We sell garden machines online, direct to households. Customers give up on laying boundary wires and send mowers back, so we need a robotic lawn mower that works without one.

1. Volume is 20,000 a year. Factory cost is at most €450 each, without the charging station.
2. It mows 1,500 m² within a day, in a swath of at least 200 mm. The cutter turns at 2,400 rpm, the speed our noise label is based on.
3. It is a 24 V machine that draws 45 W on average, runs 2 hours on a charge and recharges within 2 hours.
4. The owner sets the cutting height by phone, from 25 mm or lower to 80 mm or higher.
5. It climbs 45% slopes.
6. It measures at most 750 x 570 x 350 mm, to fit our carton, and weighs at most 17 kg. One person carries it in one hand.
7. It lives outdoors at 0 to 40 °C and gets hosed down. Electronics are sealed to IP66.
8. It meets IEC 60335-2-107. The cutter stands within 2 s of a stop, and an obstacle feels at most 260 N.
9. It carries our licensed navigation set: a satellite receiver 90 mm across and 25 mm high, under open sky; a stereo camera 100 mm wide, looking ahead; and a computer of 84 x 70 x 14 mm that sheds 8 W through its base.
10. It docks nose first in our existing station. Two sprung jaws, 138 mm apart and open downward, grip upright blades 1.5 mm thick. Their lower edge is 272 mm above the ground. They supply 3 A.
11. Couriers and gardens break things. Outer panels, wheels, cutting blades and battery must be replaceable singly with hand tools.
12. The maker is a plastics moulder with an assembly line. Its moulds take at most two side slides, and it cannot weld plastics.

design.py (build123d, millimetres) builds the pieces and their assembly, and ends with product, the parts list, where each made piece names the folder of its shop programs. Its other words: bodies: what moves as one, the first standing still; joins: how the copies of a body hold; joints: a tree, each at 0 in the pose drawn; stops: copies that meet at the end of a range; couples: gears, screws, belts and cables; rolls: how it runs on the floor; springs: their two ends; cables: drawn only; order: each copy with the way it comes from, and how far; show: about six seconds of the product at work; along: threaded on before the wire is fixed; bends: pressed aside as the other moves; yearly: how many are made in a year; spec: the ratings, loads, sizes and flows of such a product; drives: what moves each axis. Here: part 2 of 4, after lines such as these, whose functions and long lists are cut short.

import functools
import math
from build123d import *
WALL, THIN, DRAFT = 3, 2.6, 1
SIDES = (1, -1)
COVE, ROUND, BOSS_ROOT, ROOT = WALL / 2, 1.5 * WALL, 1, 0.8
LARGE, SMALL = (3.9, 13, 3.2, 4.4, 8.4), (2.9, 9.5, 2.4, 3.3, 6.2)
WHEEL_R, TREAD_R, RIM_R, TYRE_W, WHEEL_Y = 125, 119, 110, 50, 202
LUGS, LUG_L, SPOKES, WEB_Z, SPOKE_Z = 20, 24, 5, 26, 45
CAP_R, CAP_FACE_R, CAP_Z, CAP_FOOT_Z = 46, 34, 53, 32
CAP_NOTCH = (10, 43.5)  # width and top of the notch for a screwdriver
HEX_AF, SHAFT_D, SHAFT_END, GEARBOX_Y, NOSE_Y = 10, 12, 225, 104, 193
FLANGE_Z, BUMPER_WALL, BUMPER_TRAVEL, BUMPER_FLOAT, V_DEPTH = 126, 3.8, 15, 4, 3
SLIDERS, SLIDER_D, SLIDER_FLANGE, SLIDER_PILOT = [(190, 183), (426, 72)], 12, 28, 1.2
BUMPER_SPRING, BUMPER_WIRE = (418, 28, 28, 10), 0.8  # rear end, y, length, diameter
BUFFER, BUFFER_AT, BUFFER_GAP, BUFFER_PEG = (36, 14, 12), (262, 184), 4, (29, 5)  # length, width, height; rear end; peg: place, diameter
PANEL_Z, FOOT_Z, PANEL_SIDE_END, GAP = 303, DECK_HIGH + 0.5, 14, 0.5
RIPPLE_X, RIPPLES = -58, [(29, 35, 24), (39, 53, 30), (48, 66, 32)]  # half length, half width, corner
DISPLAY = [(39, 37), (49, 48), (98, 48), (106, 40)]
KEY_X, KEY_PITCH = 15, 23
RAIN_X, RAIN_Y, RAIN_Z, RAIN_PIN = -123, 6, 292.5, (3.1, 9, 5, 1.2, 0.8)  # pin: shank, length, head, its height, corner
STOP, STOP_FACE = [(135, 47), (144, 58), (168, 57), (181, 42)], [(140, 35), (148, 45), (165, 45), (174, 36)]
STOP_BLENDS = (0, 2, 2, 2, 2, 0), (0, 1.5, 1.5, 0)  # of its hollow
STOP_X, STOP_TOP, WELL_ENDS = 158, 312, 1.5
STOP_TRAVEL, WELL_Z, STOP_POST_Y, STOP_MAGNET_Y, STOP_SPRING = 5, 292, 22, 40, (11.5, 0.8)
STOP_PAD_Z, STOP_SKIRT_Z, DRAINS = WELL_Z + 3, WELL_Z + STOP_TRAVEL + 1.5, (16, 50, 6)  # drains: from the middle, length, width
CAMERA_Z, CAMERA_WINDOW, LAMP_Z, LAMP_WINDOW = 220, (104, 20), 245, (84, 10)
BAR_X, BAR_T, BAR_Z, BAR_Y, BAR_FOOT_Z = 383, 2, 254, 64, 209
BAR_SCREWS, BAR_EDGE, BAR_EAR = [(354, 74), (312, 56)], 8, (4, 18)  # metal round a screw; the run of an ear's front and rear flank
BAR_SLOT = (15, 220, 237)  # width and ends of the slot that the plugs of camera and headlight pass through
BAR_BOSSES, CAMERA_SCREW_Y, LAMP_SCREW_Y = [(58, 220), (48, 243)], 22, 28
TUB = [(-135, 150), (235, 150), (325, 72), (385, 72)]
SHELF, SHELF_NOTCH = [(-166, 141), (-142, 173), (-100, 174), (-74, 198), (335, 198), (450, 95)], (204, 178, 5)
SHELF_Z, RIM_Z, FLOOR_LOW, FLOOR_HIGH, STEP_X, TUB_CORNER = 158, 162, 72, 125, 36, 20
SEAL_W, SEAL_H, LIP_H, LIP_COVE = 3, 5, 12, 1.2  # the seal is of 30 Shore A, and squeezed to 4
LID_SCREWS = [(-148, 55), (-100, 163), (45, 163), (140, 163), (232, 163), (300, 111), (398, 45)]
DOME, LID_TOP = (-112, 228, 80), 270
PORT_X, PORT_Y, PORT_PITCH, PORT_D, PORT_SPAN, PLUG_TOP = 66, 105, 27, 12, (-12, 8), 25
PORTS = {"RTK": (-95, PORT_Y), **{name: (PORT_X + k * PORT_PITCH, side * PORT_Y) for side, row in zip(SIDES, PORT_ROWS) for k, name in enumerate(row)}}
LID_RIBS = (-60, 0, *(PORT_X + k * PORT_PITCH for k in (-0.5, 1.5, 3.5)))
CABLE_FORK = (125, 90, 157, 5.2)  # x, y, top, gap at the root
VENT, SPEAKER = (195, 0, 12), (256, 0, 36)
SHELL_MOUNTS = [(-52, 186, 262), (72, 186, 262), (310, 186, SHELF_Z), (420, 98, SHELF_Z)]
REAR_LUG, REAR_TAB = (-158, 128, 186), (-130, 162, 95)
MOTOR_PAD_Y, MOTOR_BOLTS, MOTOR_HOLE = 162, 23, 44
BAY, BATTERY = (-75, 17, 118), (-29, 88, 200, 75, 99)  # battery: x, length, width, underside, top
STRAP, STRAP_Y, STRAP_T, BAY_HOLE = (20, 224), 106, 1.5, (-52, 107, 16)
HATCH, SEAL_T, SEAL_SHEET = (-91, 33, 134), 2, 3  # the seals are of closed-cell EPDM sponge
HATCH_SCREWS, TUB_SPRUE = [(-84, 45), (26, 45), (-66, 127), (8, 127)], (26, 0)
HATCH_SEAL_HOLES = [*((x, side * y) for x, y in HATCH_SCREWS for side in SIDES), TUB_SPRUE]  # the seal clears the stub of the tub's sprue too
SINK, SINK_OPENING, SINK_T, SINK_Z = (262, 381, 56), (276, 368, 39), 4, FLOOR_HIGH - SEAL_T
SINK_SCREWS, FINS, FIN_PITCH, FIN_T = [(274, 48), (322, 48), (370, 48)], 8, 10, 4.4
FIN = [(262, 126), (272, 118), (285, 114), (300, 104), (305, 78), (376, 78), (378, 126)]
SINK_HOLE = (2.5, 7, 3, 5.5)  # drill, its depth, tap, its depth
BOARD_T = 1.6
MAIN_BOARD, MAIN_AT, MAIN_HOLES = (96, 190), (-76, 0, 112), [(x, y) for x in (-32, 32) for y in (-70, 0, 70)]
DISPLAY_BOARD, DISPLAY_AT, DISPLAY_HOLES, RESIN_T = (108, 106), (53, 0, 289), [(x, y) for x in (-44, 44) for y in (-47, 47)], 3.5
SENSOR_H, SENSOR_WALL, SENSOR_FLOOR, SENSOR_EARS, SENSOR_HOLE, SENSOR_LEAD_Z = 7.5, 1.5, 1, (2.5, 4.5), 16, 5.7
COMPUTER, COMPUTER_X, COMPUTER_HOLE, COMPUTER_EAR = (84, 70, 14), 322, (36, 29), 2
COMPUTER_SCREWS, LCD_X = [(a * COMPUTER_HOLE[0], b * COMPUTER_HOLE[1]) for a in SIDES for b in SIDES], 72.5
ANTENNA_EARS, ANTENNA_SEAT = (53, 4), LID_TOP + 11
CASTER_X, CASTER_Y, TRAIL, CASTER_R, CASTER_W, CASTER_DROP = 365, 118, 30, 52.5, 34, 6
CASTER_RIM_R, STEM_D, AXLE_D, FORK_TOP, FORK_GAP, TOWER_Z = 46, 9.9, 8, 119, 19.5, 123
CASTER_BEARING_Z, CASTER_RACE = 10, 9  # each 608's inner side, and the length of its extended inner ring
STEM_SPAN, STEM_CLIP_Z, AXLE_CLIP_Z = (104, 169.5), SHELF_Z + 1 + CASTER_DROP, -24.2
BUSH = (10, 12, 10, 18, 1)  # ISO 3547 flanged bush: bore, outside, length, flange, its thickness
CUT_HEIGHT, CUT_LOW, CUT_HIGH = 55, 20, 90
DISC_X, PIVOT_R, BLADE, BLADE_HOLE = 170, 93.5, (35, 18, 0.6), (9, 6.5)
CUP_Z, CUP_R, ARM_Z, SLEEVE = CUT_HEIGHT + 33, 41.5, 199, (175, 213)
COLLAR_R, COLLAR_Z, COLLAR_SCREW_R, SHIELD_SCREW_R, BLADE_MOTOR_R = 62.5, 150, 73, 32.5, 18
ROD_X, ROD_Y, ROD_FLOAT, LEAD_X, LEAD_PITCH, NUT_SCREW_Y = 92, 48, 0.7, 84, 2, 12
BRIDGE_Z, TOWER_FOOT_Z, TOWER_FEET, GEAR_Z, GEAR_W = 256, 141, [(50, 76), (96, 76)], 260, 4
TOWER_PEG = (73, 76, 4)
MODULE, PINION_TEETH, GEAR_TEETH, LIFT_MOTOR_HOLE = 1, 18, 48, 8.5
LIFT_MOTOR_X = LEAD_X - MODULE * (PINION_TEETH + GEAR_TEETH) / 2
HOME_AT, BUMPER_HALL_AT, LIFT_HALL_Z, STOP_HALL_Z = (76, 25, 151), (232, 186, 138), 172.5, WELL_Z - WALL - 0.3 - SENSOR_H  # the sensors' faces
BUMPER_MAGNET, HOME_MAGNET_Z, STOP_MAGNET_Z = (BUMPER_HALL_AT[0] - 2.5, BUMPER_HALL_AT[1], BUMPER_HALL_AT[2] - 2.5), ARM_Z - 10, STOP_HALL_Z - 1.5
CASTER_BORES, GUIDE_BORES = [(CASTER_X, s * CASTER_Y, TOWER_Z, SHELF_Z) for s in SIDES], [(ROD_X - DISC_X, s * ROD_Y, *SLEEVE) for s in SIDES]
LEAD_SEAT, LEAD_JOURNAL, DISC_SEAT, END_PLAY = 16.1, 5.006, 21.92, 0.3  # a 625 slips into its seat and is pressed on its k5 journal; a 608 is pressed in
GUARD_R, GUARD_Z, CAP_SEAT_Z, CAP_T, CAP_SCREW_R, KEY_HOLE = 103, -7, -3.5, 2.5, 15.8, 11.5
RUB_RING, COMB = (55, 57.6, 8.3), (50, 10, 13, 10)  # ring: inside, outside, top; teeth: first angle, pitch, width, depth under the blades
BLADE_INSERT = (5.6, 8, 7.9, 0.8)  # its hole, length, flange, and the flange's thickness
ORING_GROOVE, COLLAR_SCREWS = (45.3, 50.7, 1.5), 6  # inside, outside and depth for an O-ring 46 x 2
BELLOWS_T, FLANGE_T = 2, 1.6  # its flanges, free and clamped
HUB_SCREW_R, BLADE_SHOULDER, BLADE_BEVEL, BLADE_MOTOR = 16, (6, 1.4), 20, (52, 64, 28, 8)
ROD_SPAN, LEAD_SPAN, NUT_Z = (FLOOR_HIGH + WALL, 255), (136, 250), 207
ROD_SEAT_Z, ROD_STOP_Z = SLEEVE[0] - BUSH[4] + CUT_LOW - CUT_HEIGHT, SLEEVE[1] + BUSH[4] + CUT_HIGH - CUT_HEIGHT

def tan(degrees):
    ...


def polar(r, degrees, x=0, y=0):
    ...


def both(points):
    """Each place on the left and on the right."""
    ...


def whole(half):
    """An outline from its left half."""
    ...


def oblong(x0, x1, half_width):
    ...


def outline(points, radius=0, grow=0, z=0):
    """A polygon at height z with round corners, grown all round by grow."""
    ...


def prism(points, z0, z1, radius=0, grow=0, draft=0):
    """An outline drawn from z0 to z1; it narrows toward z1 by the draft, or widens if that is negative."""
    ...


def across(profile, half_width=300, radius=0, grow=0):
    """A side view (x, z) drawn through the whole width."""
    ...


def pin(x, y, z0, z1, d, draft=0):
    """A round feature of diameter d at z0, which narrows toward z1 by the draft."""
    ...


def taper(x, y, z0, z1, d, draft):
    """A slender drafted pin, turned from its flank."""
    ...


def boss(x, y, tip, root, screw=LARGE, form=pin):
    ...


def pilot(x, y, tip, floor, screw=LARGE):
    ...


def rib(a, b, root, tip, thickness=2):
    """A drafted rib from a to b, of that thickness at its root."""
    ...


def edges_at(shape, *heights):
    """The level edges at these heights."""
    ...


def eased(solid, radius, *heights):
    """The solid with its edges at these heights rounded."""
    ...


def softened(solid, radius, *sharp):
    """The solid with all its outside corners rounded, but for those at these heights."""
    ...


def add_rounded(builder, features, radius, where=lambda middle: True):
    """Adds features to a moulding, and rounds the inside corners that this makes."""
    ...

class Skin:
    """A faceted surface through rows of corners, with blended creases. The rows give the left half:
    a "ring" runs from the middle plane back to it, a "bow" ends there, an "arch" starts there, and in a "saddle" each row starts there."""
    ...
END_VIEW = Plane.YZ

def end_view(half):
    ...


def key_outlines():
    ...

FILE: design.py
def make_display_window():
    with BuildPart() as pane:
        add(prism(whole(DISPLAY), PANEL_Z - 1, PANEL_Z + 1, 2))
    return pane.part


def make_keypad():
    under, board, mat = PANEL_Z - THIN, DISPLAY_AT[2] + BOARD_T, oblong(1, 29, 40)
    with BuildPart() as pad:
        # Mat, which is bonded under the panel, and its rim, which stands on the board
        add(prism(mat, under, board, 3, draft=DRAFT))
        add(prism(mat, under - 1.2, board, 3, -2.4, -DRAFT), mode=Mode.SUBTRACT)
        for key in key_outlines():
            add([prism(key, under, PANEL_Z + 1.4, 2, draft=DRAFT), prism(key, PANEL_Z + 1.4, PANEL_Z + 2, 2, -0.1, 45)])
            add(prism(key, under - 1.2, PANEL_Z, 2, -1.6, DRAFT), mode=Mode.SUBTRACT)
        add([pin(KEY_X, k * KEY_PITCH, PANEL_Z + 0.5, board + 5.3, 5, 2) for k in (-1, 0, 1)])
    return pad.part


def make_rain_pin():
    shank, length, head, high, corner = RAIN_PIN
    with BuildPart() as stud:
        with BuildSketch(Plane.XZ) as half:
            Polygon((0, -length), (shank / 2, -length), (shank / 2, 0), (head / 2, 0), (head / 2, high), (0, high), align=None)
            fillet(half.vertices().group_by(Axis.Y)[-1].sort_by(Axis.X)[-1], corner)
        revolve(axis=Axis.Z)
    return stud.part


def make_stop_button():
    plan, shoulder, under = whole(STOP), STOP_TOP - 5, STOP_TOP - THIN
    top, closed = whole(STOP_FACE), lambda half: [(half[0][0], 0), *half, (half[-1][0], 0)]
    rows = [[((x + STOP_X) / 2, y / 2, STOP_TOP), (x, y, STOP_TOP), (u, v, shoulder), (u + (u - STOP_X) / 60, v * 1.01, WELL_Z)] for (x, y), (u, v) in zip(closed(STOP_FACE), closed(STOP))]
    with BuildPart() as button:
        add([prism(plan, STOP_SKIRT_Z, shoulder, 4, 0.2, DRAFT), Solid.make_loft([outline(plan, 4, 0.2 - (shoulder - STOP_SKIRT_Z) * tan(DRAFT), shoulder), outline(top, 4, 0, STOP_TOP)], ruled=True)])
        add(Skin(rows, STOP_BLENDS, "ring", (0, 0, 1)).wall(THIN, THIN, drop=30, capped=True), mode=Mode.SUBTRACT)
        # Guide posts, and a foot at each end
        add_rounded(button, [pin(STOP_X, side * y, tip, under + 1, d, draft) for y, tip, d, draft in ((STOP_POST_Y, WELL_Z - WALL, 7.4, -0.6), (STOP_MAGNET_Y, STOP_PAD_Z + STOP_TRAVEL, 4, -DRAFT)) for side in SIDES], ROOT)
        add([pilot(STOP_X, side * STOP_POST_Y, WELL_Z - WALL, under - 2) for side in SIDES], mode=Mode.SUBTRACT)
    return button.part


def make_stop_bar():
    """It hangs on the button's posts under the well, and holds a magnet to a sensor at each end. A press on either end takes that magnet away."""
    low, floor = STOP_MAGNET_Z - WALL, WELL_Z - WALL
    with BuildPart() as bar:
        with BuildSketch(Plane.XY.offset(low)):
            with Locations((STOP_X, 0)):
                SlotOverall(2 * STOP_MAGNET_Y + 14, 14, rotation=90)
        extrude(amount=WALL)
        for side in SIDES:
            post = STOP_X, side * STOP_POST_Y
            add(pin(*post, floor, low + 1, 12, -DRAFT))
            add([pin(*post, floor - WALL, low, 8.2, -DRAFT), pin(*post, low, floor, LARGE[3]), pin(STOP_X, side * STOP_MAGNET_Y, STOP_MAGNET_Z, STOP_MAGNET_Z - 2, 4.1)], mode=Mode.SUBTRACT)
    return bar.part


def sector(r0, r1, half_angle, inset, corner, z):
    """A spoke's outline between two radii, with flanks inset from half_angle and cut outer corners."""
    at = lambda r, side, back=0: Vector(*polar(r, side * (half_angle - math.degrees(math.asin((inset + back) / r)))), z)
    lines = [(at(r0, -1), at(r1 - corner, -1)), (at(r1 - corner, -1), at(r1, -1, corner)), (at(r1, 1, corner), at(r1 - corner, 1)), (at(r1 - corner, 1), at(r0, 1))]
    edges = [Edge.make_line(*line) for line in lines]
    return Wire([*edges[:2], Edge.make_three_point_arc(at(r1, -1, corner), (r1, 0, z), at(r1, 1, corner)), *edges[2:], Edge.make_three_point_arc(at(r0, 1), (r0, 0, z), at(r0, -1))])


def rim_profile(grow=0):
    """The outside of the wheel's rim, crowned for draft, as (r, z)."""
    return [(RIM_R + 3.2 + grow, 3), (RIM_R + 3.7 + grow, TYRE_W / 2), (RIM_R + 3.2 + grow, TYRE_W - 3)]


@functools.cache
def make_wheel():
    """Axis z; z = 0 is the tyre's inner side."""
    hub_r, back, seat = CAP_R + 5, WEB_Z - WALL, SHAFT_END - WHEEL_Y
    loft = lambda *sections: Solid.make_loft([sector(*s) for s in sections], ruled=True)
    spoke = loft((49, 105, 34, 0, 3, WEB_Z - 1), (49, 103, 26.8, 0, 3, SPOKE_Z - 4), (49, 96, 25, 0, 3, SPOKE_Z))
    pocket = softened(loft((44, 79, 25, 13, 6, SPOKE_Z - 12), (44, 90, 25, 6, 8, SPOKE_Z + 1)), COVE, SPOKE_Z + 1)
    hollow = softened(loft((50.2, 102.8, 35.3, 3.2, 2, back - 1), (50.5, 100, 27.8, 2.9, 2, SPOKE_Z - 6), (50.6, 94.5, 26.3, 2.8, 2, SPOKE_Z - WALL)) - loft((47, 80.6, 25, 11, 6, SPOKE_Z - 15), (47, 91.4, 25, 4.6, 8, SPOKE_Z - 2)), COVE, back - 1)
    spokes, valleys = (PolarLocations(0, SPOKES, start_angle=angle).local_locations for angle in (0, 180 / SPOKES))
    with BuildPart() as wheel:
        with BuildSketch(Plane.XZ) as half:
            Polygon((3.3, back), (RIM_R - 0.2, back), (RIM_R + 0.2, 3), *rim_profile(), (RIM_R + 0.2, TYRE_W - 3), (RIM_R - 1.5, TYRE_W - 6), (RIM_R - 1.8, WEB_Z), (hub_r + 0.6, WEB_Z), (hub_r + 0.2, SPOKE_Z + 0.5),
                    (hub_r - 3.4, SPOKE_Z + 0.5), (hub_r - 3.8, WEB_Z), (3.3, WEB_Z), align=None)
            fillet([v for v in half.vertices() if back - 1 < v.Y < WEB_Z + 1 and (v.X > RIM_R - 2 or CAP_R < v.X < hub_r)], LIP_COVE)
        revolve(axis=Axis.Z)
        add_rounded(wheel, [place * (spoke - pocket) for place in spokes], BOSS_ROOT, lambda at: at.Z < SPOKE_Z - 1)
        add([place * hollow for place in spokes], mode=Mode.SUBTRACT)
        # A rib in each valley rises toward the rim
        gusset = rib((66, 0), (RIM_R - 0.8, 0), WEB_Z - 1, WEB_Z + 10, 3.2) & across([(68, WEB_Z - 1), (RIM_R, WEB_Z - 1), (RIM_R, WEB_Z + 9), (86, WEB_Z + 9)])
        add_rounded(wheel, [place * gusset for place in valleys], ROOT)
        # Hub with the gearbox's hexagon, ribs, and hooks for the cap over their windows
        add_rounded(wheel, pin(0, 0, -6, back + 1, 17.5, -DRAFT) - pin(0, 0, back, back + 1, 6.6), COVE)
        add_rounded(wheel, [place * rib((7, 0), (RIM_R + 1.5, 0), back + 0.5, 8, 2.2) for place in valleys], ROOT)
        with BuildSketch(Plane.XY.offset(-6)):
            RegularPolygon((HEX_AF + 0.1) / 2, 6, major_radius=False)
        extrude(amount=seat + 6, mode=Mode.SUBTRACT)
        with PolarLocations(0, SPOKES):
            add(across([(CAP_R + 2.4, CAP_FOOT_Z), (CAP_R + 0.1, CAP_FOOT_Z), (CAP_R + 0.1, CAP_FOOT_Z + 3.3), (CAP_R + 2.4, CAP_FOOT_Z + 7.5)], 3))
            add(prism(oblong(CAP_R - 4, CAP_R + 3, 4), CAP_FOOT_Z + 2.8, back - 1, draft=-4) & across([(CAP_R - 3.3, back - 2), (CAP_R + 1.8, back - 2), (CAP_R + 1.6, CAP_FOOT_Z + 1.2), (CAP_R - 3, CAP_FOOT_Z + 5.8)], 6), mode=Mode.SUBTRACT)
    return wheel.part


@functools.cache
def make_tyre():
    middle = TYRE_W / 2
    with BuildPart() as tyre:
        with BuildSketch(Plane.XZ):
            Polygon((RIM_R + 0.2, 3), (RIM_R + 0.6, 0), (TREAD_R - 1.2, 0), (TREAD_R - 0.4, 1), (TREAD_R, middle), (TREAD_R - 0.4, TYRE_W - 1), (TREAD_R - 1.2, TYRE_W), (RIM_R + 0.6, TYRE_W), (RIM_R + 0.2, TYRE_W - 3), *rim_profile()[::-1], align=None)
        revolve(axis=Axis.Z)
        # Two staggered rows of lugs
        for side in SIDES:
            section = lambda z, top, foot, crest: Wire.make_polygon([(TREAD_R - 2, -foot, z), (top, -crest, z), (top, crest, z), (TREAD_R - 2, foot, z)])
            lug = Solid.make_loft([section(middle + side * z, *s) for z, *s in ((0, WHEEL_R, 5, 2.4), (LUG_L - 2, WHEEL_R - 0.3, 4.6, 2.1), (LUG_L + 0.6, WHEEL_R - 3.5, 3.9, 2.4))], ruled=True)
            with PolarLocations(0, LUGS, start_angle=90 / LUGS * (1 - side)):
                add(lug)
    return tyre.part


def make_hub_cap():
    with BuildPart() as cap:
        with BuildSketch(Plane.XZ) as half:
            Polygon((0, CAP_Z), (CAP_FACE_R, CAP_Z), (CAP_R - 3.5, CAP_Z - 6), (CAP_R - 0.4, CAP_Z - 12), (CAP_R - 0.2, CAP_FOOT_Z + 2.9), (CAP_R + 0.7, CAP_FOOT_Z + 2), (CAP_R + 0.7, CAP_FOOT_Z + 1.4), (CAP_R - 0.4, CAP_FOOT_Z), (CAP_R - 0.6, WEB_Z),
                    (CAP_R - 2, WEB_Z), (CAP_R - 2.4, CAP_Z - 12.6), (CAP_R - 5.2, CAP_Z - 7.6), (CAP_FACE_R - 0.7, CAP_Z - 2.2), (0, CAP_Z - 2.2), align=None)
            fillet([v for v in half.vertices() if abs(v.Y - CAP_Z + 6) < 0.01], 2)
        revolve(axis=Axis.Z)
        # A screwdriver in this notch levers the bead, which holds at 45 degrees, out of the wheel's hooks
        add(prism(oblong(-CAP_R - 5, -CAP_FACE_R, CAP_NOTCH[0] / 2), CAP_NOTCH[1], WEB_Z - 1, draft=-4), mode=Mode.SUBTRACT)
    return cap.part


def lug(x, y, z, root, y0, y1, screw=LARGE):
    """A plate across x with its rear face at x, from root past z, with an open slot for a screw at (y, z)."""
    tip, half = z + math.copysign(6, z - root), screw[3] / 2
    plate = rib((x + WALL / 2, y0), (x + WALL / 2, y1), root, tip, WALL + 2 * abs(z - root) * tan(0.6))
    end, mouth = z - math.copysign(half, z - root), tip + math.copysign(1, z - root)
    return plate - END_VIEW * prism([(y - half, end), (y + half, end), (y + half + 0.3, mouth), (y - half - 0.3, mouth)], x - 2, x + WALL + 2)


def sensor_holes(x, y):
    return [(x + side * SENSOR_HOLE, y) for side in SIDES]


def lead_in(x, y, mouth, way, d, size=0.5):
    return pin(x, y, mouth, mouth + way * size, d + 2 * size, 45)


def rod_seats(mouth, floor):
    """The left rod's seat is round. The right one floats across, so that the bushes set the pitch."""
    d, way = BUSH[0] + 0.1, math.copysign(1, floor - mouth)
    slot = [(x, y - ROD_Y) for x, y in oblong(ROD_X - d / 2, ROD_X + d / 2, d / 2 + ROD_FLOAT)]
    return [pin(ROD_X, ROD_Y, mouth, floor, d), lead_in(ROD_X, ROD_Y, mouth, way, d, 0.8), prism(slot, mouth, floor, 4.5), prism(slot, mouth, mouth + way * 0.8, 4.5, 0.8, 45)]


def collar_screws():
    return [polar(COLLAR_SCREW_R, 360 * (k + 0.5) / COLLAR_SCREWS, DISC_X) for k in range(COLLAR_SCREWS)]


def cored_bore(x, y, low, high):
    """The hole for a pair of flanged bushes as it is moulded, with a lead-in at each end."""
    return [pin(x, y, high, low, BUSH[1] - 0.6, 0.6)] + [pin(x, y, end, end + way * 1.6, BUSH[1] + 1, 45) for end, way in ((low, 1), (high, -1))]


def reamed(moulding, bores):
    """The bushes' seats, reamed in line to H7."""
    with BuildPart() as piece:
        add(moulding)
        add([pin(*bore, BUSH[1]) for bore in bores], mode=Mode.SUBTRACT)
    return piece.part


@functools.cache
def plain_tub():
    """The tub as its two mould halves form it, without the motor pads."""
    plan, under, floor, low_floor = whole(TUB), SHELF_Z - WALL, FLOOR_HIGH + WALL, FLOOR_LOW + WALL
    step = lambda grow: across([(STEP_X - 1, 60), (STEP_X, FLOOR_HIGH), (420, FLOOR_HIGH), (420, 60)], radius=4, grow=grow)
    bay_roof, (notch_x, notch_y, notch), (buffer_x, buffer_y) = BATTERY[4], SHELF_NOTCH, BUFFER_AT
    bay = lambda grow, radius: eased(prism(oblong(*BAY), FLOOR_LOW, bay_roof + grow, 5, grow, DRAFT), radius, bay_roof + grow)
    spring_x, spring_y, spring_l, spring_d = BUMPER_SPRING
    standing = [(x, y, COLLAR_Z + FLANGE_T, floor, LARGE) for x, y in collar_screws()] + [(x, y, TOWER_FOOT_Z, floor, LARGE) for x, y in both(TOWER_FEET)]
    standing += [(x, y, HOME_AT[2] - SENSOR_EARS[1], floor, SMALL) for x, y in sensor_holes(*HOME_AT[:2])]
    standing += [(MAIN_AT[0] + x, y, MAIN_AT[2], bay_roof + WALL if MAIN_AT[0] + x > BAY[0] else low_floor, SMALL) for x, y in MAIN_HOLES]
    standing += [(x, y, LIFT_HALL_Z + SENSOR_EARS[0], SHELF_Z, SMALL) for side in SIDES for x, y in sensor_holes(CASTER_X, side * CASTER_Y)]
    hanging = [(x, y, BUMPER_HALL_AT[2] + SENSOR_EARS[1], under, SMALL) for side in SIDES for x, y in sensor_holes(BUMPER_HALL_AT[0], side * BUMPER_HALL_AT[1])]
    hanging += [(x, y, FLANGE_Z + 0.2 - SLIDER_PILOT, under, LARGE) for x, y in both(SLIDERS)] + [(BATTERY[0], side * STRAP_Y, BATTERY[3], bay_roof, LARGE) for side in SIDES]
    blind = [(x, y, z) for screws, z in ((HATCH_SCREWS, FLOOR_LOW), (SINK_SCREWS, FLOOR_HIGH)) for x, y in both(screws)]
    towers = [m for m in both(SHELL_MOUNTS) if m[2] > SHELF_Z]
    within, (fork_x, fork_y, fork_z, fork_gap) = prism(plan, RIM_Z, FLOOR_LOW, TUB_CORNER, -2, DRAFT), CABLE_FORK
    with BuildPart() as tub:
        # Basin, shelf with the walls that the bumper's buffers strike, and the seal's groove. The rim's inner edge is round, and leads the lid's lip in
        add(softened(prism(plan, SHELF_Z, FLOOR_LOW, TUB_CORNER, draft=DRAFT) - step(0), ROUND, SHELF_Z))
        buffer_walls = [rib((buffer_x - BUFFER_GAP - 1.7, s * 122), (buffer_x - BUFFER_GAP - 1.7, s * (buffer_y + 12)), under + 1, FLANGE_Z + 1, 3.8) - within for s in SIDES]
        add_rounded(tub, [prism(whole(SHELF), under, SHELF_Z, 15), *buffer_walls], COVE)
        add(prism(plan, SHELF_Z, RIM_Z, TUB_CORNER, 7.2, DRAFT))
        add(softened(prism(plan, RIM_Z, low_floor, TUB_CORNER, 0.07 - WALL, DRAFT) - step(WALL), COVE, RIM_Z), mode=Mode.SUBTRACT)
        fillet(edges_at(tub.faces().group_by(Axis.Z)[-1].sort_by(SortBy.AREA)[-1].inner_wires()[0], RIM_Z), LIP_COVE)
        add(prism(plan, SHELF_Z, RIM_Z, TUB_CORNER, 4.6, -DRAFT) - prism(plan, SHELF_Z, RIM_Z, TUB_CORNER, 0, DRAFT), mode=Mode.SUBTRACT)
        # Battery bay, the cutter's collar, and the heat sink's opening with its rim
        add_rounded(tub, [bay(WALL, ROUND), pin(DISC_X, 0, COLLAR_Z, FLOOR_HIGH + 1, 2 * (COLLAR_R + WALL), -DRAFT)], COVE)
        add_rounded(tub, prism(oblong(*SINK_OPENING), floor - 1, floor + 7, 5, THIN, DRAFT), LIP_COVE)
        add([bay(0, COVE), pin(DISC_X, 0, COLLAR_Z, FLOOR_HIGH, 2 * COLLAR_R, -0.6), pin(*BAY_HOLE[:2], bay_roof - 1, bay_roof + 4, BAY_HOLE[2]), prism(oblong(*SINK_OPENING), FLOOR_HIGH, floor + 7, 5, draft=-DRAFT)], mode=Mode.SUBTRACT)
        # Towers and seats
        posts = [pin(x, y, z, SHELF_Z - 1, 15, -1.3) for x, y, z in towers] + [pin(CASTER_X, s * CASTER_Y, TOWER_Z, under + 1, 18, -DRAFT) for s in SIDES]
        posts += [pin(ROD_X, side * ROD_Y, ROD_SEAT_Z, floor - 1, 16.5, -DRAFT) for side in SIDES] + [pin(LEAD_X, 0, LEAD_SPAN[0], floor - 1, 21, -DRAFT)]
        add_rounded(tub, posts, COVE)
        # The rear panel's lugs, the seats of the bumper's springs, and the braces that carry the handle's load and the bumper's
        (x0, y0, z0), (x1, y1, z1) = REAR_LUG, REAR_TAB
        seats = [lug(x, y, z, SHELF_Z - 1, y - 12.3, y + 12.3) for x, y, z in both([REAR_LUG])]
        add_rounded(tub, seats + [rib((spring_x - 1.7, s * (spring_y - 8)), (spring_x - 1.7, s * (spring_y + 8)), under + 1, FLANGE_Z + 1, 3.8) for s in SIDES], BOSS_ROOT)
        braces = [rib((x, s * y), (u, s * v), under + 1, FLANGE_Z + 0.2, 2.8) - within for (x, y), (u, v) in zip(SLIDERS, ((158, 144), (378, 43))) for s in SIDES]
        braces += [rib((x1 + 9, s * (y1 - 20)), (x1, s * y1), under + 1, z1 + 3, 3.8) - within for s in SIDES]
        braces += [part for _, y in both([(x0, y0 + 7), (x0, y0 - 7)]) for part in (rib((x0 + 1, y), (x0 - 6.5, y), SHELF_Z - 1, z0 + 4, 3), rib((x0 - 6.5, y), (TUB[0][0] + 8, y), under + 1, 138, 2.6) - within)]
        add_rounded(tub, braces, ROOT)
        # Bosses, and light ribs of two thirds of the wall
        features = [boss(x, y, tip, root + math.copysign(1, root - tip), screw) for x, y, tip, root, screw in standing + hanging] + [boss(x, y, z + 13, z + WALL - 1, form=taper) for x, y, z in blind]
        features += [boss(x, y, *span, form=taper) for x, y in both(LID_SCREWS) for span in ((RIM_Z, SHELF_Z - 1), (RIM_Z - 13.5, under + 1))]
        features += [pin(x, y, z, under + 1, LARGE[4] + 0.6, -1.2) for x, y, z in both([REAR_TAB])]
        features += [rib((TOWER_FEET[0][0] + 3, y), (TOWER_FEET[1][0] - 3, y), floor - 1, TOWER_FOOT_Z - 0.5) for _, y, _ in both([TOWER_PEG])]
        features += [rib((x - 2, y), (TUB[0][0] + 2.5, y), low_floor - 1, tip - 6) for x, y, tip, root, _ in standing if root == low_floor]
        features += [rib((BATTERY[0] + x, side * (BATTERY[2] / 2 + 0.05)), (BATTERY[0] + x, side * (BAY[2] + 1)), bay_roof + 1, BATTERY[3] + 6) for x in (-37, 37) for side in SIDES]
        for s in SIDES:
            features += [rib((x, s * y), (CASTER_X, s * CASTER_Y), under + 1, FLOOR_HIGH + 4) for x, y in ((CASTER_X, 70.5), (305, 87))]
            features += [rib((x, s * 148.5), (x, s * 196), under + 1, 141) for x in (-75, 95)]
            features += [rib((x, s * y - SLIDER_FLANGE / 2), (x, s * y + SLIDER_FLANGE / 2), under + 1, FLANGE_Z + 0.2) for x, y in SLIDERS]
            features += [rib((buffer_x - BUFFER_GAP - 1, s * buffer_y + y), (buffer_x + BUFFER[0], s * buffer_y + y), under + 1, FLANGE_Z + BUFFER[2] + 2) for y in (-5, 5)]
            features += [rib((fork_x - 4, s * fork_y + y), (fork_x + 4, s * fork_y + y), floor - 1, fork_z, 2.6) for y in (side * (fork_gap / 2 + 1.3) for side in SIDES)]
            features += [rib((383.5, s * spring_y), (spring_x + spring_l - 8, s * spring_y), under + 1, FLANGE_Z + spring_d + 0.6)]
        # Pegs for the lift tower, pads at the battery's sides, and cheeks beside the springs
        features += [Pos(x, y) * turned((0, floor - 1), (d / 2 + 0.1, floor - 1), (d / 2 - 0.1, TOWER_FOOT_Z + WALL + 1), (d / 2 - 1, TOWER_FOOT_Z + WALL + 3), (0, TOWER_FOOT_Z + WALL + 3)) for x, y, d in both([TOWER_PEG])]
        features += [rib((BATTERY[0] + side * (BATTERY[1] / 2 + 0.05), y), (wall, y), bay_roof + 1, BATTERY[3] + 6) for side, wall in ((1, BAY[1] + 1), (-1, BAY[0] - 1)) for y in (-70, 70)]
        add(features + [rib((spring_x - 1, y), (spring_x + 4, y), under + 1, FLANGE_Z + 1, 2.4) for y in (s * spring_y + side * (spring_d / 2 + 1.3) for s in SIDES for side in SIDES)])
        holes = [pilot(x, y, tip, max(root, tip - 26), screw) for x, y, tip, root, screw in standing + hanging]
        holes += [pilot(x, y, RIM_Z, RIM_Z - 11.3) for x, y in both(LID_SCREWS)] + [pilot(x, y, z, z + 10.5) for x, y, z in blind]
        holes += [hole for x, y, z in both([REAR_TAB]) for hole in (pilot(x, y, z, z + 13), pin(x, y, z + 12, SHELF_Z + 1, 4.6, -1.2))]
        holes += [pin(x, y, z - WALL, under - 1, 10, -1.3) for x, y, z in towers] + [pin(x, y, z - WALL - 1, z + 1, LARGE[3]) for x, y, z in both(SHELL_MOUNTS)]
        holes += rod_seats(ROD_SEAT_Z, floor) + [pin(LEAD_X, 0, LEAD_SPAN[0], LEAD_SPAN[0] - 5, LEAD_SEAT), lead_in(LEAD_X, 0, LEAD_SPAN[0], -1, LEAD_SEAT, 0.8), pin(LEAD_X, 0, LEAD_SPAN[0], floor, 12.5, DRAFT)]
        holes += [hole for bore in CASTER_BORES for hole in cored_bore(*bore)]
        holes += [prism([(notch_x + a * notch / 2, s * y) for a, y in ((-1, notch_y - 4), (1, notch_y - 4), (1, 205), (-1, 205))], under - 1, SHELF_Z + 1, 2) for s in SIDES]
        add(holes, mode=Mode.SUBTRACT)
    return tub.part


def wheel_plane(side, y=0):
    """At the drive axle, with z pointing outward and x up."""
    return Plane((0, side * y, WHEEL_R), x_dir=(0, 0, 1), z_dir=(0, side, 0))


MOTOR_SCREWS = [(a * MOTOR_BOLTS, b * MOTOR_BOLTS) for a in SIDES for b in SIDES]


def motor_bore(side):
    return wheel_plane(side) * pin(0, 0, MOTOR_PAD_Y, TUB[0][1] - 6, MOTOR_HOLE + 0.4, 0.7)


@functools.cache
def moulded_tub():
    wall, under, edge, planes = TUB[0][1] - 2, SHELF_Z - WALL, SHELF[3][1], [wheel_plane(side) for side in SIDES]
    with BuildPart() as tub:
        add(plain_tub())
        add([END_VIEW * prism([(side * y, z) for y, z in ((wall + 0.5, under - 0.6), (edge - 1, under - 0.05), (edge - 1, under + 1), (wall + 0.5, under + 1))], -MOTOR_BOLTS - 9, MOTOR_BOLTS + 9) for side in SIDES]
            + [plane * boss(x, y, MOTOR_PAD_Y, wall, form=taper) for plane in planes for x, y in MOTOR_SCREWS])
        add_rounded(tub, [plane * pin(0, 0, MOTOR_PAD_Y, wall, MOTOR_HOLE + 8, -0.7) for plane in planes], BOSS_ROOT)
        add([motor_bore(side) for side in SIDES] + [plane * pilot(x, y, MOTOR_PAD_Y, wall + 2.5) for plane in planes for x, y in MOTOR_SCREWS], mode=Mode.SUBTRACT)
    return tub.part


def make_tub():
    return reamed(moulded_tub(), CASTER_BORES)


def make_lid_seal():
    with BuildPart() as seal:
        add(prism(whole(TUB), SHELF_Z, SHELF_Z + SEAL_H, TUB_CORNER, 0.8 + SEAL_W))
        add(prism(whole(TUB), SHELF_Z, SHELF_Z + SEAL_H, TUB_CORNER, 0.8), mode=Mode.SUBTRACT)
    return seal.part


def antenna_screws():
    return [polar(ANTENNA_EARS[0], 360 * (k + 0.5) / ANTENNA_EARS[1], RIPPLE_X) for k in range(ANTENNA_EARS[1])]

@functools.cache
def make_lid():
    plan, top, (speaker_x, speaker_y, speaker_d) = whole(TUB), RIM_Z + WALL, SPEAKER
    with BuildPart() as lid:
        add(prism(plan, RIM_Z, top, TUB_CORNER, 18))
        add_rounded(lid, eased(prism(oblong(*DOME), RIM_Z + 1, LID_TOP, 15, 0.05, 1.5), ROUND, LID_TOP), COVE)
        add(eased(prism(oblong(*DOME), RIM_Z - 1, LID_TOP - WALL, 15, 0.1 - WALL, 1.5), COVE, LID_TOP - WALL), mode=Mode.SUBTRACT)
        fillet(edges_at(lid.faces().sort_by(Axis.Z)[0].inner_wires()[0], RIM_Z), ROUND)
        # A deep lip locates it inside the tub and keeps it flat over the seal; ribs stiffen the flat parts; a ring keeps the pinion on its shaft
        add_rounded(lid, prism(plan, RIM_Z + 1, RIM_Z - LIP_H, TUB_CORNER, -WALL - 0.4, DRAFT) - prism(plan, RIM_Z + 1, RIM_Z - LIP_H, TUB_CORNER, -WALL - 2.9, -DRAFT), LIP_COVE)
        add(Pos(LIFT_MOTOR_X, 0) * tube(5.6, 9, GEAR_Z + GEAR_W + 0.8, LID_TOP - 1))
        add_rounded(lid, [rib((x, side * (DOME[2] - 1.5)), (x, side * 122), top - 1, top + 9, 2.2) for x in LID_RIBS for side in SIDES] + [boss(x, y, ANTENNA_SEAT, LID_TOP - 1) for x, y in antenna_screws()], ROOT)
        add(pin(speaker_x, speaker_y, top, top + 3, speaker_d + 4.4) - pin(speaker_x, speaker_y, top, top + 3, speaker_d + 0.4))
        holes = [pin(x, y, RIM_Z - 1, top + 1, LARGE[3]) for x, y in both(LID_SCREWS)] + [pilot(x, y, ANTENNA_SEAT, LID_TOP) for x, y in antenna_screws()]
        holes += [Pos(*at) * d_shaft(PORT_D + 0.2, RIM_Z - 1, top + 1) for at in PORTS.values()] + [pin(speaker_x, speaker_y, RIM_Z - 1, top + 1, 10)]
        add(holes + [pin(*VENT[:2], LID_TOP - WALL - 1, LID_TOP + 1, VENT[2])], mode=Mode.SUBTRACT)
    return lid.part


def make_battery_hatch():
    inside = FLOOR_LOW - SEAL_T
    with BuildPart() as hatch:
        add(prism(oblong(*HATCH), inside - WALL, inside, 12))
        add([pin(x, y, inside, FLOOR_LOW, 7) for x, y in both(HATCH_SCREWS)])
        add([rib((x, 3 - BAY[2]), (x, BAY[2] - 3), inside - 1, inside + 4.5, 2.2) for x in (BAY[0] + 4, BAY[0] + 24, BAY[1] - 24, BAY[1] - 4)])
        add([pin(x, y, inside - WALL, FLOOR_LOW, LARGE[3]) for x, y in both(HATCH_SCREWS)], mode=Mode.SUBTRACT)
    return hatch.part


def sponge(outside, opening, holes, z):
    """A flat seal under the tub's floor at z, round an opening, with holes for the spacers of its screws."""
    with BuildPart() as seal:
        with BuildSketch(Plane.XY.offset(z)):
            for (rear, front, half), corner, mode in ((outside, 12, Mode.ADD), (opening, 5, Mode.SUBTRACT)):
                with Locations(((rear + front) / 2, 0)):
                    RectangleRounded(front - rear, 2 * half, corner, mode=mode)
            with Locations(holes):
                Circle(3.7, mode=Mode.SUBTRACT)
        extrude(amount=-SEAL_SHEET)
    return seal.part


def make_hatch_seal():
    return sponge(HATCH, BAY, HATCH_SEAL_HOLES, FLOOR_LOW)


def make_sink_seal():
    return sponge(SINK, SINK_OPENING, both(SINK_SCREWS), FLOOR_HIGH)


def make_battery_strap():
    with BuildPart() as strap:
        with BuildSketch():
            RectangleRounded(*STRAP, 3)
            with Locations([(0, side * STRAP_Y) for side in SIDES]):
                Circle(LARGE[3] / 2, mode=Mode.SUBTRACT)
        extrude(amount=STRAP_T)
    return strap.part


@functools.cache
def moulded_sink():
    under = SINK_Z - SINK_T
    with BuildPart() as sink:
        add([prism(oblong(*SINK), SINK_Z, under + 1.5, 12), prism(oblong(*SINK), under + 1.5, under, 12, draft=5)])
        with GridLocations(0, FIN_PITCH, 1, FINS):
            add(prism(oblong(*SINK[:2], FIN_T / 2), under + 1, FIN[4][1] - 1, draft=1.5) & across(FIN, radius=3))
        add([pin(x, y, SINK_Z, FLOOR_HIGH, 7, 3) for x, y in both(SINK_SCREWS)] + [pin(COMPUTER_X + x, y, under + 1, SINK_Z - 10, 11, 3) for x, y in COMPUTER_SCREWS])
        add([hole for x, y in both(SINK_SCREWS) for hole in (pin(x, y, FLOOR_HIGH, under, LARGE[3], -1.5), pin(x, y, under + 1, under, 9, -10))], mode=Mode.SUBTRACT)
    return sink.part


def make_heat_sink():
    drill, depth, tap, tap_depth = SINK_HOLE
    with BuildPart() as sink:
        add(moulded_sink())
        with Locations([(COMPUTER_X + x, y, SINK_Z) for x, y in COMPUTER_SCREWS]):
            add(turned((0, 0), (tap / 2, 0), (tap / 2, -tap_depth), (drill / 2, -tap_depth), (drill / 2, -depth), (0, -depth - 0.3 * drill)), mode=Mode.SUBTRACT)
    return sink.part


def bar_holes():
    """The screw holes in the camera bar's upright leg, as (y, z, d)."""
    return [(side * y, z, SMALL[3]) for y, z in [*BAR_BOSSES, (CAMERA_SCREW_Y, CAMERA_Z), (LAMP_SCREW_Y, LAMP_Z - 2)] for side in SIDES]


def bar_flange():
    """The left edge of the camera bar's flange, from the bend to the rear."""
    (x, y), (rear, _) = BAR_SCREWS
    ear = [(x + BAR_EDGE + BAR_EAR[0], BAR_Y), (x + BAR_EDGE, y + BAR_EDGE), (x - BAR_EDGE, y + BAR_EDGE), (x - BAR_EDGE - BAR_EAR[1], BAR_Y)]
    return [(BAR_X - BAR_T, BAR_Y), *ear, (rear - BAR_EDGE, BAR_Y)]


def make_camera_bar():
    slot, low, high = BAR_SLOT
    with BuildPart() as bar:
        with BuildSketch(END_VIEW.offset(BAR_X)):
            Polygon(*end_view([(BAR_Y, BAR_FOOT_Z), (BAR_Y, BAR_Z - 2 * BAR_T)]), align=None)
            for y, z, d in bar_holes():
                with Locations((y, z)):
                    Circle(d / 2, mode=Mode.SUBTRACT)
            SlotCenterPoint((0, (low + high) / 2), (0, high), slot, mode=Mode.SUBTRACT)
        extrude(amount=BAR_T)
        with BuildSketch(Plane.XZ):
            with Locations((BAR_X - BAR_T, BAR_Z - 2 * BAR_T)):
                Circle(2 * BAR_T)
                Circle(BAR_T, mode=Mode.SUBTRACT)
                Rectangle(2 * BAR_T, 2 * BAR_T, align=(Align.MIN, Align.MIN), mode=Mode.INTERSECT)
        extrude(amount=BAR_Y, both=True)
        with BuildSketch(Plane.XY.offset(BAR_Z - BAR_T)):
            Polygon(*whole(bar_flange()), align=None)
            with Locations(both(BAR_SCREWS)):
                Circle(LARGE[3] / 2, mode=Mode.SUBTRACT)
        extrude(amount=BAR_T)
    return bar.part


def turned(*profile):
    """A round piece from its half section (r, z)."""
    with BuildPart() as piece:
        with BuildSketch(Plane.XZ):
            Polygon(*profile, align=None)
        revolve(axis=Axis.Z)
    return piece.part


def tube(bore, outside, z0, z1):
    return turned((bore / 2, z0), (outside / 2, z0), (outside / 2, z1), (bore / 2, z1))


def make_bumper_slider():
    """z = 0 is its top. The tub's post pilots in it."""
    r, neck, flange, post = SLIDER_D / 2, -BUMPER_WALL - 0.25, SLIDER_FLANGE / 2, LARGE[4] / 2 + 0.1
    return turned((2.2, -SLIDER_PILOT), (post, -SLIDER_PILOT), (post + 0.4, 0), (r - 0.4, 0), (r, -0.4), (r + 0.04, neck), (flange, neck), (flange, neck - 2.4), (4, neck - 2.4), (3.95, -WALL - 0.5), (2.2, -WALL - 0.5))


def make_bumper_buffer():
    """Rubber of 50 Shore A, pushed over its peg; x = 0 is the end that strikes."""
    length, width, height = BUFFER
    with BuildPart() as buffer:
        add(prism(oblong(0, length, width / 2), 0, height, 2, draft=0.6))
        add(pin(BUFFER_PEG[0], 0, 0, height, BUFFER_PEG[1] - 0.4, 0.6), mode=Mode.SUBTRACT)
    return buffer.part


def make_bumper_spring():
    return tube(BUMPER_SPRING[3] - 2 * BUMPER_WIRE, BUMPER_SPRING[3], 0, BUMPER_SPRING[2])


def make_stop_spring():
    return tube(STOP_SPRING[0] - 2 * STOP_SPRING[1], STOP_SPRING[0], 0, STOP_TOP - THIN - WELL_Z)


# Casters, about the stem's axis
@functools.cache
def plain_caster_fork():
    crown, under, low = 113.2, 109, CASTER_R - 9
    with BuildPart() as fork:
        add(prism(oblong(-50, 18, FORK_GAP + 2.5), crown, low - 1, 4, draft=-DRAFT))
        add(prism(oblong(-60, 15, FORK_GAP - 1), under, low - 2, 1.5, draft=-DRAFT), mode=Mode.SUBTRACT)
        add(across([(24, 116), (24, 96), (8 - TRAIL, low), (-9 - TRAIL, low), (-13 - TRAIL, CASTER_R + 6), (-20, 116)], 40, 5), mode=Mode.INTERSECT)
        add([pin(0, 0, FORK_TOP, crown - 1, STEM_D + 6, -DRAFT), pin(0, 0, STEM_SPAN[0], crown - 2, STEM_D + 6, -DRAFT)])
        add([rib((0, -FORK_GAP - 1), (0, FORK_GAP + 1), crown - 1, FORK_TOP - 2, 2.4), rib((-16, 0), (16.5, 0), crown - 1, FORK_TOP - 2, 2.4)])
        add([rib(a, b, under + 1, STEM_SPAN[0] + 0.5, 2.4) for a, b in (((0, -FORK_GAP - 0.5), (0, FORK_GAP + 0.5)), ((0, 0), (16.5, 0)))])
        add(pin(0, 0, STEM_SPAN[0], FORK_TOP, STEM_D), mode=Mode.SUBTRACT)
    return fork.part


def make_caster_fork():
    with BuildPart() as fork:
        add(plain_caster_fork())
        add(Plane.XZ * pin(-TRAIL, CASTER_R, -30, 30, AXLE_D + 0.1), mode=Mode.SUBTRACT)
    return fork.part


def stem_profile():
    r, (low, high), collar = STEM_D / 2, STEM_SPAN, TOWER_Z - BUSH[4]
    return [(0, low), (r, low), (r, FORK_TOP), (7, FORK_TOP), (7, collar), (r, collar), (r, high - 0.5), (r - 0.5, high), (3.05, high), (3.05, high - 3), (0, high - 3)]


def make_caster_stem():
    with BuildPart() as stem:
        add(turned(*stem_profile()))
        add(tube(8, 12, STEM_CLIP_Z, STEM_CLIP_Z + 1.05), mode=Mode.SUBTRACT)
    return stem.part


def axle_profile():
    r, half = (AXLE_D - 0.1) / 2, FORK_GAP + 3.7
    return [(0, -half - 3.5), (r - 0.5, -half - 3.5), (r, -half - 3), (r, half), (6, half), (6, half + 2), (5.4, half + 2.6), (0, half + 2.6)]


def make_caster_axle():
    with BuildPart() as axle:
        add(turned(*axle_profile()))
        add(tube(7, 10, AXLE_CLIP_Z, AXLE_CLIP_Z + 0.95), mode=Mode.SUBTRACT)
    return axle.part


CASTER_RIM = [(CASTER_RIM_R - 0.3, -15), (CASTER_RIM_R, 0), (CASTER_RIM_R - 0.3, 15)]


def make_caster_wheel():
    hub, seat = CASTER_W / 2, DISC_SEAT / 2
    half = [(CASTER_RIM_R - 2.9, 15), (CASTER_RIM_R - 3.2, 1.5), (seat + 2.9, 1.5), (seat + 2.6, hub), (seat + 0.4, hub), (seat + 0.03, hub - 0.4), (seat - 0.035, CASTER_BEARING_Z), (9.7, CASTER_BEARING_Z)]
    with BuildPart() as wheel:
        add(turned(*CASTER_RIM, *half, (9.5, 0), *((r, -z) for r, z in half[::-1])))
        with PolarLocations(0, 6):
            add([rib((seat + 1.5, 0), (CASTER_RIM_R - 2, 0), side, side * 12, 2) for side in SIDES])
    return wheel.part


def make_caster_tyre():
    half, shoulder, inner = CASTER_W / 2, CASTER_R - 4, CASTER_RIM_R - 2.9
    with BuildPart() as tyre:
        with BuildSketch(Plane.XZ):
            with BuildLine():
                Polyline((shoulder, -half), (inner, -half), (inner, -15), *CASTER_RIM, (inner, 15), (inner, half), (shoulder, half))
                for side in SIDES:
                    TangentArc((CASTER_R, 0), (shoulder, side * half), tangent=(0, side))
            make_face()
        revolve(axis=Axis.Z)
    return tyre.part


# Cutter, about the spindle's axis
def make_bellows():
    """z = 0 is the underside of its lower flange."""
    seat = COLLAR_Z - CUP_Z + BELLOWS_T
    top, low, folds = seat - 3, BELLOWS_T + 1, 5
    outer = [(49 if k % 2 else 61, top + (low - top) * k / (2 * folds - 1)) for k in range(2 * folds)]
    inner = [(r - 2.6, z) for r, z in outer[::-1]]
    return turned((58.4, seat + BELLOWS_T), (67, seat + BELLOWS_T), (67, seat), (61, seat), *outer, (49, 0), (38, 0), (38, BELLOWS_T), (46.4, BELLOWS_T), *inner)


def make_bellows_ring():
    with BuildPart() as ring:
        with BuildSketch(Plane.XY.offset(COLLAR_Z + FLANGE_T)) as plan:
            Circle(68)
            with PolarLocations(COLLAR_SCREW_R - 3, COLLAR_SCREWS, start_angle=180 / COLLAR_SCREWS):
                SlotOverall(19, 13)
            fillet([v for v in plan.vertices() if abs(math.hypot(v.X, v.Y) - 68) < 0.01 and abs(v.Y) > 1], 3)
            Circle(54, mode=Mode.SUBTRACT)
            with PolarLocations(COLLAR_SCREW_R, COLLAR_SCREWS, start_angle=180 / COLLAR_SCREWS):
                Circle(LARGE[3] / 2, mode=Mode.SUBTRACT)
        extrude(amount=WALL)
        with BuildSketch(Plane.XY.offset(COLLAR_Z + FLANGE_T + WALL)):
            Circle(COLLAR_R + 2.7)
            Circle(COLLAR_R + 0.3, mode=Mode.SUBTRACT)
        extrude(amount=5, taper=DRAFT)
    return ring.part


@functools.cache
def moulded_cup():
    top, under, floor, rod_x, lead_x = ARM_Z + 12, ARM_Z - WALL, CUP_Z + WALL, ROD_X - DISC_X, LEAD_X - DISC_X
    magnet, neck = (HOME_AT[0] - DISC_X, HOME_AT[1]), CUP_R + 1.9
    shield_screws = [polar(SHIELD_SCREW_R, 45 + 90 * k) for k in range(4)]
    with BuildPart() as cup:
        with BuildSketch(Plane.XZ) as half:
            Polygon((0, CUP_Z), (CUP_R, CUP_Z), (neck, under), (neck + 2, under), (neck + 2, ARM_Z), (neck, ARM_Z), (neck - 0.2, top), (0, top), align=None)
            fillet([v for v in half.vertices() if abs(v.X - neck) < 0.01], COVE)
        revolve(axis=Axis.Z)
        # The arm grows out of the cup's flange, with its guide sleeves, ribs and the nut's bosses
        add(prism(whole([(rod_x - 24, 36), (rod_x - 10, ROD_Y + 12), (rod_x + 14, ROD_Y + 12), (-12, 40)]), under, ARM_Z, 5))
        add_rounded(cup, [pin(rod_x, side * ROD_Y, end, ARM_Z - 1.5, 18, -0.7) for side in SIDES for end in SLEEVE], COVE)
        ribs = [((rod_x + 6, ROD_Y + 4), (-20, 33), top - 1), ((lead_x + 7, 20), (-33, 20), top - 1), ((rod_x + 2, ROD_Y - 6), (rod_x + 2, 20), top - 2)]
        add_rounded(cup, [rib((x, side * y), (u, side * v), ARM_Z - 1, tip, 2.4) for (x, y), (u, v), tip in ribs for side in SIDES], ROOT)
        add_rounded(cup, [boss(lead_x, side * NUT_SCREW_Y, NUT_Z, ARM_Z - 1, SMALL) for side in SIDES] + [pin(*magnet, HOME_MAGNET_Z, under + 1, 10, -DRAFT)], ROOT)
        add(eased(pin(0, 0, floor, top, 2 * CUP_R - 5.6, -DRAFT), COVE, floor), mode=Mode.SUBTRACT)
        add_rounded(cup, [boss(x, y, floor + 10.5, floor - 1) for x, y in shield_screws], ROOT)
        holes = [hole for bore in GUIDE_BORES for hole in cored_bore(*bore)] + [pilot(lead_x, side * NUT_SCREW_Y, NUT_Z, ARM_Z, SMALL) for side in SIDES]
        holes += [pin(lead_x, 0, under - 1, ARM_Z + 1, 12.4), pin(*magnet, HOME_MAGNET_Z, HOME_MAGNET_Z + 3, 6.1), pin(*magnet, HOME_MAGNET_Z + 5, ARM_Z + 1, 5, -DRAFT)]
        holes += [pin(0, 0, CUP_Z, floor, 22.2), tube(*ORING_GROOVE[:2], floor - ORING_GROOVE[2], floor)]
        add(holes + [pilot(x, y, CUP_Z, floor + 8.2) for x, y in shield_screws] + [pin(*polar(BLADE_MOTOR_R, 90 * k), CUP_Z, floor, 4.4) for k in range(4)], mode=Mode.SUBTRACT)
    return cup.part


def make_motor_cup():
    return reamed(moulded_cup(), GUIDE_BORES)


def make_shield():
    h, top, (first, pitch, width, depth) = CUT_HEIGHT, CUP_Z - FLANGE_T, COMB
    tooth = turned((126.3, h + 3), (128.9, h + 3), (128.7, h - depth), (126.5, h - depth)) & prism(oblong(120, 135, width / 2), h + 4, h - depth - 1, draft=6)
    with BuildPart() as shield:
        add(turned((24, CUP_Z), (37.5, CUP_Z), (37.5, top), (62, top), (112, h + 21), (126, h + 12), (128.9, h + 5), (129, h + 2), (126.2, h + 2), (126.1, h + 4.4), (123.7, h + 10.3), (111, h + 18.4), (61.7, top - 2.8), (39, top - 2.8), (37, CUP_Z - WALL), (24, CUP_Z - WALL)))
        # A comb comes down past the blades at both sides and behind, and keeps fingers out; the grass comes in at the front
        with PolarLocations(0, (360 - 2 * first) // pitch + 1, first, 360 - 2 * first, endpoint=True):
            add(tooth)
        with PolarLocations(SHIELD_SCREW_R, 4, start_angle=45):
            add(pin(0, 0, CUP_Z - 5, CUP_Z, LARGE[3]), mode=Mode.SUBTRACT)
    return shield.part


HUB_STEPS = [(8, 1.2), (11, 8), (14, 14), (44, 17), (22, 23)]  # diameter, and where it starts over the blades
HUB_TOP, HUB_BORE, HUB_SET_Z = 30.5, 14, 26.8


def make_blade_hub():
    """z = 0 is the blades' plane."""
    ends = [z for _, z in HUB_STEPS[1:]] + [HUB_TOP]
    with BuildPart() as hub:
        add(turned((2, HUB_STEPS[0][1]), *((d / 2, z) for (d, low), high in zip(HUB_STEPS, ends) for z in (low, high)), (4.01, HUB_TOP), (4.01, HUB_TOP - HUB_BORE + 0.5), (3.9, HUB_TOP - HUB_BORE + 0.5), (3.9, HUB_TOP - HUB_BORE), (1.65, HUB_TOP - HUB_BORE), (1.65, 12), (2, 12)))
        chamfer([e for e in hub.edges().filter_by(GeomType.CIRCLE) if (round(2 * e.radius), round(e.arc_center.Z, 1)) in (*HUB_STEPS[:4], (44, 23), (22, HUB_TOP))], 0.4)
        with PolarLocations(HUB_SCREW_R, 3, start_angle=60):
            add(pin(0, 0, 16, 24, 4), mode=Mode.SUBTRACT)
        add(END_VIEW * pin(0, HUB_SET_Z, 0, 12, 4), mode=Mode.SUBTRACT)
    return hub.part


def make_blade_disc():
    """z = 0 is the blades' plane."""
    rim, seat, (hole, length, flange, sunk) = BLADE_SHOULDER[1], HUB_STEPS[3][1], BLADE_INSERT
    with BuildPart() as disc:
        add(turned((7.1, seat), (50, seat), (74, rim + WALL), (99.5, rim + WALL), (99.7, rim + 8), (102, rim + 8), (102.2, rim), (73, rim), (49, seat - WALL), (7.1, seat - WALL)))
        with PolarLocations(0, 3):
            add(pin(PIVOT_R, 0, rim + length + 3.5, rim + 1, 13, -DRAFT))
            add([pin(PIVOT_R, 0, rim, rim + length + 1.3, hole), pin(PIVOT_R, 0, rim, rim + sunk, flange + 0.1)], mode=Mode.SUBTRACT)
        with PolarLocations(HUB_SCREW_R, 3, start_angle=60):
            add(pin(0, 0, seat - WALL, seat, 4.4), mode=Mode.SUBTRACT)
    return disc.part


def make_blade():
    """About its pivot, with the tip toward +x; both long edges are ground."""
    length, width, t = BLADE
    with BuildPart() as blade:
        with BuildSketch(END_VIEW.offset(-BLADE_HOLE[0])):
            Polygon(*end_view([(width / 2, 0), (width / 2 - t / tan(BLADE_BEVEL), t)]), align=None)
        extrude(amount=length)
        add(pin(0, 0, 0, t, BLADE_HOLE[1]), mode=Mode.SUBTRACT)
    return blade.part


def blade_screw_profile(shank):
    d, high = BLADE_SHOULDER
    return [(0, -3), (4.4, -3), (5, -2.4), (5, 0), (d / 2, 0), (d / 2, high), (shank / 2, high), (shank / 2, high + 7), (0, high + 7)]


def make_blade_screw():
    with BuildPart() as screw:
        add(turned(*blade_screw_profile(4)))
        with BuildSketch(Plane.XY.offset(-3)):
            RegularPolygon(2, 6, major_radius=False)
        extrude(amount=2.2, mode=Mode.SUBTRACT)
    return screw.part


def make_protective_disc():
    """z = 0 is the blades' plane."""
    seat, low, (inside, outside, top) = HUB_STEPS[1][1], GUARD_Z - WALL, RUB_RING
    with BuildPart() as disc:
        with BuildSketch(Plane.XZ) as half:
            Polygon((9.3, seat + 2.4), (40, seat + 2.4), (62, GUARD_Z), (GUARD_R, GUARD_Z), (GUARD_R, low), (61, low), (39, seat), (13.8, seat), (13.6, CAP_SEAT_Z), (11.2, CAP_SEAT_Z), (DISC_SEAT / 2, 1), (DISC_SEAT / 2, seat), (9.3, seat), align=None)
            for places, radius in (((13.8, 39, 62), COVE), ((40, 61), ROUND)):
                fillet([v for v in half.vertices() if round(v.X, 1) in places], radius)
        revolve(axis=Axis.Z)
        # On a bump this ribbed ring lands on the blade disc's smooth cone, long before the rim reaches the blade screws
        add_rounded(disc, turned((inside, GUARD_Z + 4), (outside, GUARD_Z + 2), (outside - 0.3, top), (inside + 0.3, top)), BOSS_ROOT)
        gusset = rib((41, 0), (inside + 1, 0), GUARD_Z, top - 1.5, 2.2) & across([(41, seat + 0.5), (inside + 1, GUARD_Z + 3.5), (inside + 1, seat + 0.5)])
        add_rounded(disc, [place * gusset for place in PolarLocations(0, 12).local_locations], ROOT)
        # Bosses for the cap, and holes through which the blade screws come out
        with PolarLocations(0, 3):
            add(boss(CAP_SCREW_R, 0, CAP_SEAT_Z, seat + 1, SMALL))
            add([pilot(CAP_SCREW_R, 0, CAP_SEAT_Z, seat, SMALL), pin(PIVOT_R, 0, low, GUARD_Z, KEY_HOLE)], mode=Mode.SUBTRACT)
    return disc.part


def make_bearing_cap():
    """Its spigot keeps the bearing's outer ring in the protective disc."""
    low, r = CAP_SEAT_Z - CAP_T, CAP_SCREW_R + 4.5
    with BuildPart() as cap:
        add(turned((0, low), (r, low), (r, CAP_SEAT_Z), (10.9, CAP_SEAT_Z), (10.75, 0.9), (9.2, 0.9), (9.1, CAP_SEAT_Z), (0, CAP_SEAT_Z)))
        with PolarLocations(CAP_SCREW_R, 3):
            add(pin(0, 0, low, CAP_SEAT_Z, SMALL[3]), mode=Mode.SUBTRACT)
    return cap.part


@functools.cache
def make_lift_tower():
    plan, under, (lead_top, seat) = oblong(30, 130, 68), BRIDGE_Z - WALL, (LEAD_SPAN[1], 5)
    with BuildPart() as tower:
        add(eased(prism(plan, TOWER_FOOT_Z, BRIDGE_Z, 6, draft=DRAFT), ROUND, BRIDGE_Z))
        add_rounded(tower, prism(oblong(40, 104, TOWER_FEET[0][1] + 7), TOWER_FOOT_Z, TOWER_FOOT_Z + WALL, 5), COVE)
        add_rounded(tower, [rib((x, side * 66), (x, side * 80), TOWER_FOOT_Z + 1, TOWER_FOOT_Z + 16, 2.2) for x in (61, 85) for side in SIDES], ROOT)
        add(eased(prism(plan, TOWER_FOOT_Z, under, 6, -WALL, DRAFT), COVE, under), mode=Mode.SUBTRACT)
        add(prism(oblong(0, 112, 100), TOWER_FOOT_Z, BRIDGE_Z + 1, draft=4), mode=Mode.INTERSECT)
        # Seats of the rods and of the screw's bearing
        add_rounded(tower, [pin(ROD_X, side * ROD_Y, end, under + 1, 16.5, -DRAFT) for side in SIDES for end in (ROD_STOP_Z, BRIDGE_Z + 2)] + [pin(LEAD_X, 0, end, under + 1, 21, -DRAFT) for end in (lead_top, BRIDGE_Z + 1.5)], BOSS_ROOT)
        holes = rod_seats(ROD_STOP_Z, ROD_SPAN[1] + END_PLAY) + [pin(LEAD_X, 0, lead_top, lead_top + seat + END_PLAY, LEAD_SEAT), lead_in(LEAD_X, 0, lead_top, 1, LEAD_SEAT, 0.8), pin(LEAD_X, 0, lead_top, BRIDGE_Z + 2, 12.5)]
        holes += [pin(LIFT_MOTOR_X, y, under, BRIDGE_Z, d) for y, d in ((0, 7.2), (LIFT_MOTOR_HOLE, 3.3), (-LIFT_MOTOR_HOLE, 3.3))]
        add(holes + [pin(x, y, TOWER_FOOT_Z, TOWER_FOOT_Z + WALL, LARGE[3]) for x, y in both(TOWER_FEET)], mode=Mode.SUBTRACT)
        # A hole and a slot for the tub's pegs
        peg_x, peg_y, peg = TOWER_PEG
        with BuildSketch(Plane.XY.offset(TOWER_FOOT_Z)):
            with Locations((peg_x, peg_y)):
                Circle(peg / 2 + 0.05)
            with Locations((peg_x, -peg_y)):
                SlotOverall(peg + 1.5, peg + 0.1, rotation=90)
        extrude(amount=WALL, mode=Mode.SUBTRACT)
    return tower.part


def d_shaft(d, z0, z1, flat=0.5):
    """A shaft, or its bore, with a flat toward +x."""
    return pin(0, 0, z0, z1, d) - prism(oblong(d / 2 - flat, d, d), z0, z1)


def spur_gear(teeth, bore, phase):
    """Involute teeth of 20 degrees with 0.1 of backlash each, on a hub with a flatted bore."""
    pitch = MODULE * teeth / 2
    base, root, tip = pitch * math.cos(math.radians(20)), pitch - 1.25 * MODULE, pitch + MODULE
    involute = lambda r: math.tan(a := math.acos(min(base / r, 1))) - a
    half = lambda r: math.degrees((math.pi * MODULE / 4 - 0.05) / pitch + involute(pitch) - involute(r))
    start = max(base, root)
    edges = []
    for k in range(teeth):
        at = lambda r, side, step=0: Vector(*polar(r, phase + 360 * (k + step) / teeth + side * half(r)))
        for side in SIDES:
            edges.append(Edge.make_three_point_arc(at(start, side), at((start + tip) / 2, side), at(tip, side)))
            edges += [Edge.make_line(at(root, side), at(start, side))] if start > root else []
        edges += [Edge.make_line(at(tip, -1), at(tip, 1)), Edge.make_line(at(root, 1), at(root, -1, 1))]
    with BuildPart() as gear:
        extrude(Face(Wire.combine(edges)[0]), amount=GEAR_W, dir=(0, 0, 1))
        add(pin(0, 0, -1.5, GEAR_W, bore + 5))
        if root > 12:
            add([tube(bore + 5, 2 * root - 5, z, z + 0.8) for z in (0, GEAR_W - 0.8)], mode=Mode.SUBTRACT)
        add(d_shaft(bore - 0.04, -1.5, GEAR_W), mode=Mode.SUBTRACT)
    return gear.part


def make_lift_gear():
    return spur_gear(GEAR_TEETH, 5, 0)


def make_lift_pinion():
    return spur_gear(PINION_TEETH, 4, 180 / PINION_TEETH)


def bare_board(size, holes):
    with BuildPart() as board:
        with BuildSketch():
            RectangleRounded(*size, 2)
            for hole in holes:
                with Locations(hole):
                    Circle(1.6, mode=Mode.SUBTRACT)
        extrude(amount=BOARD_T)
    return board.part
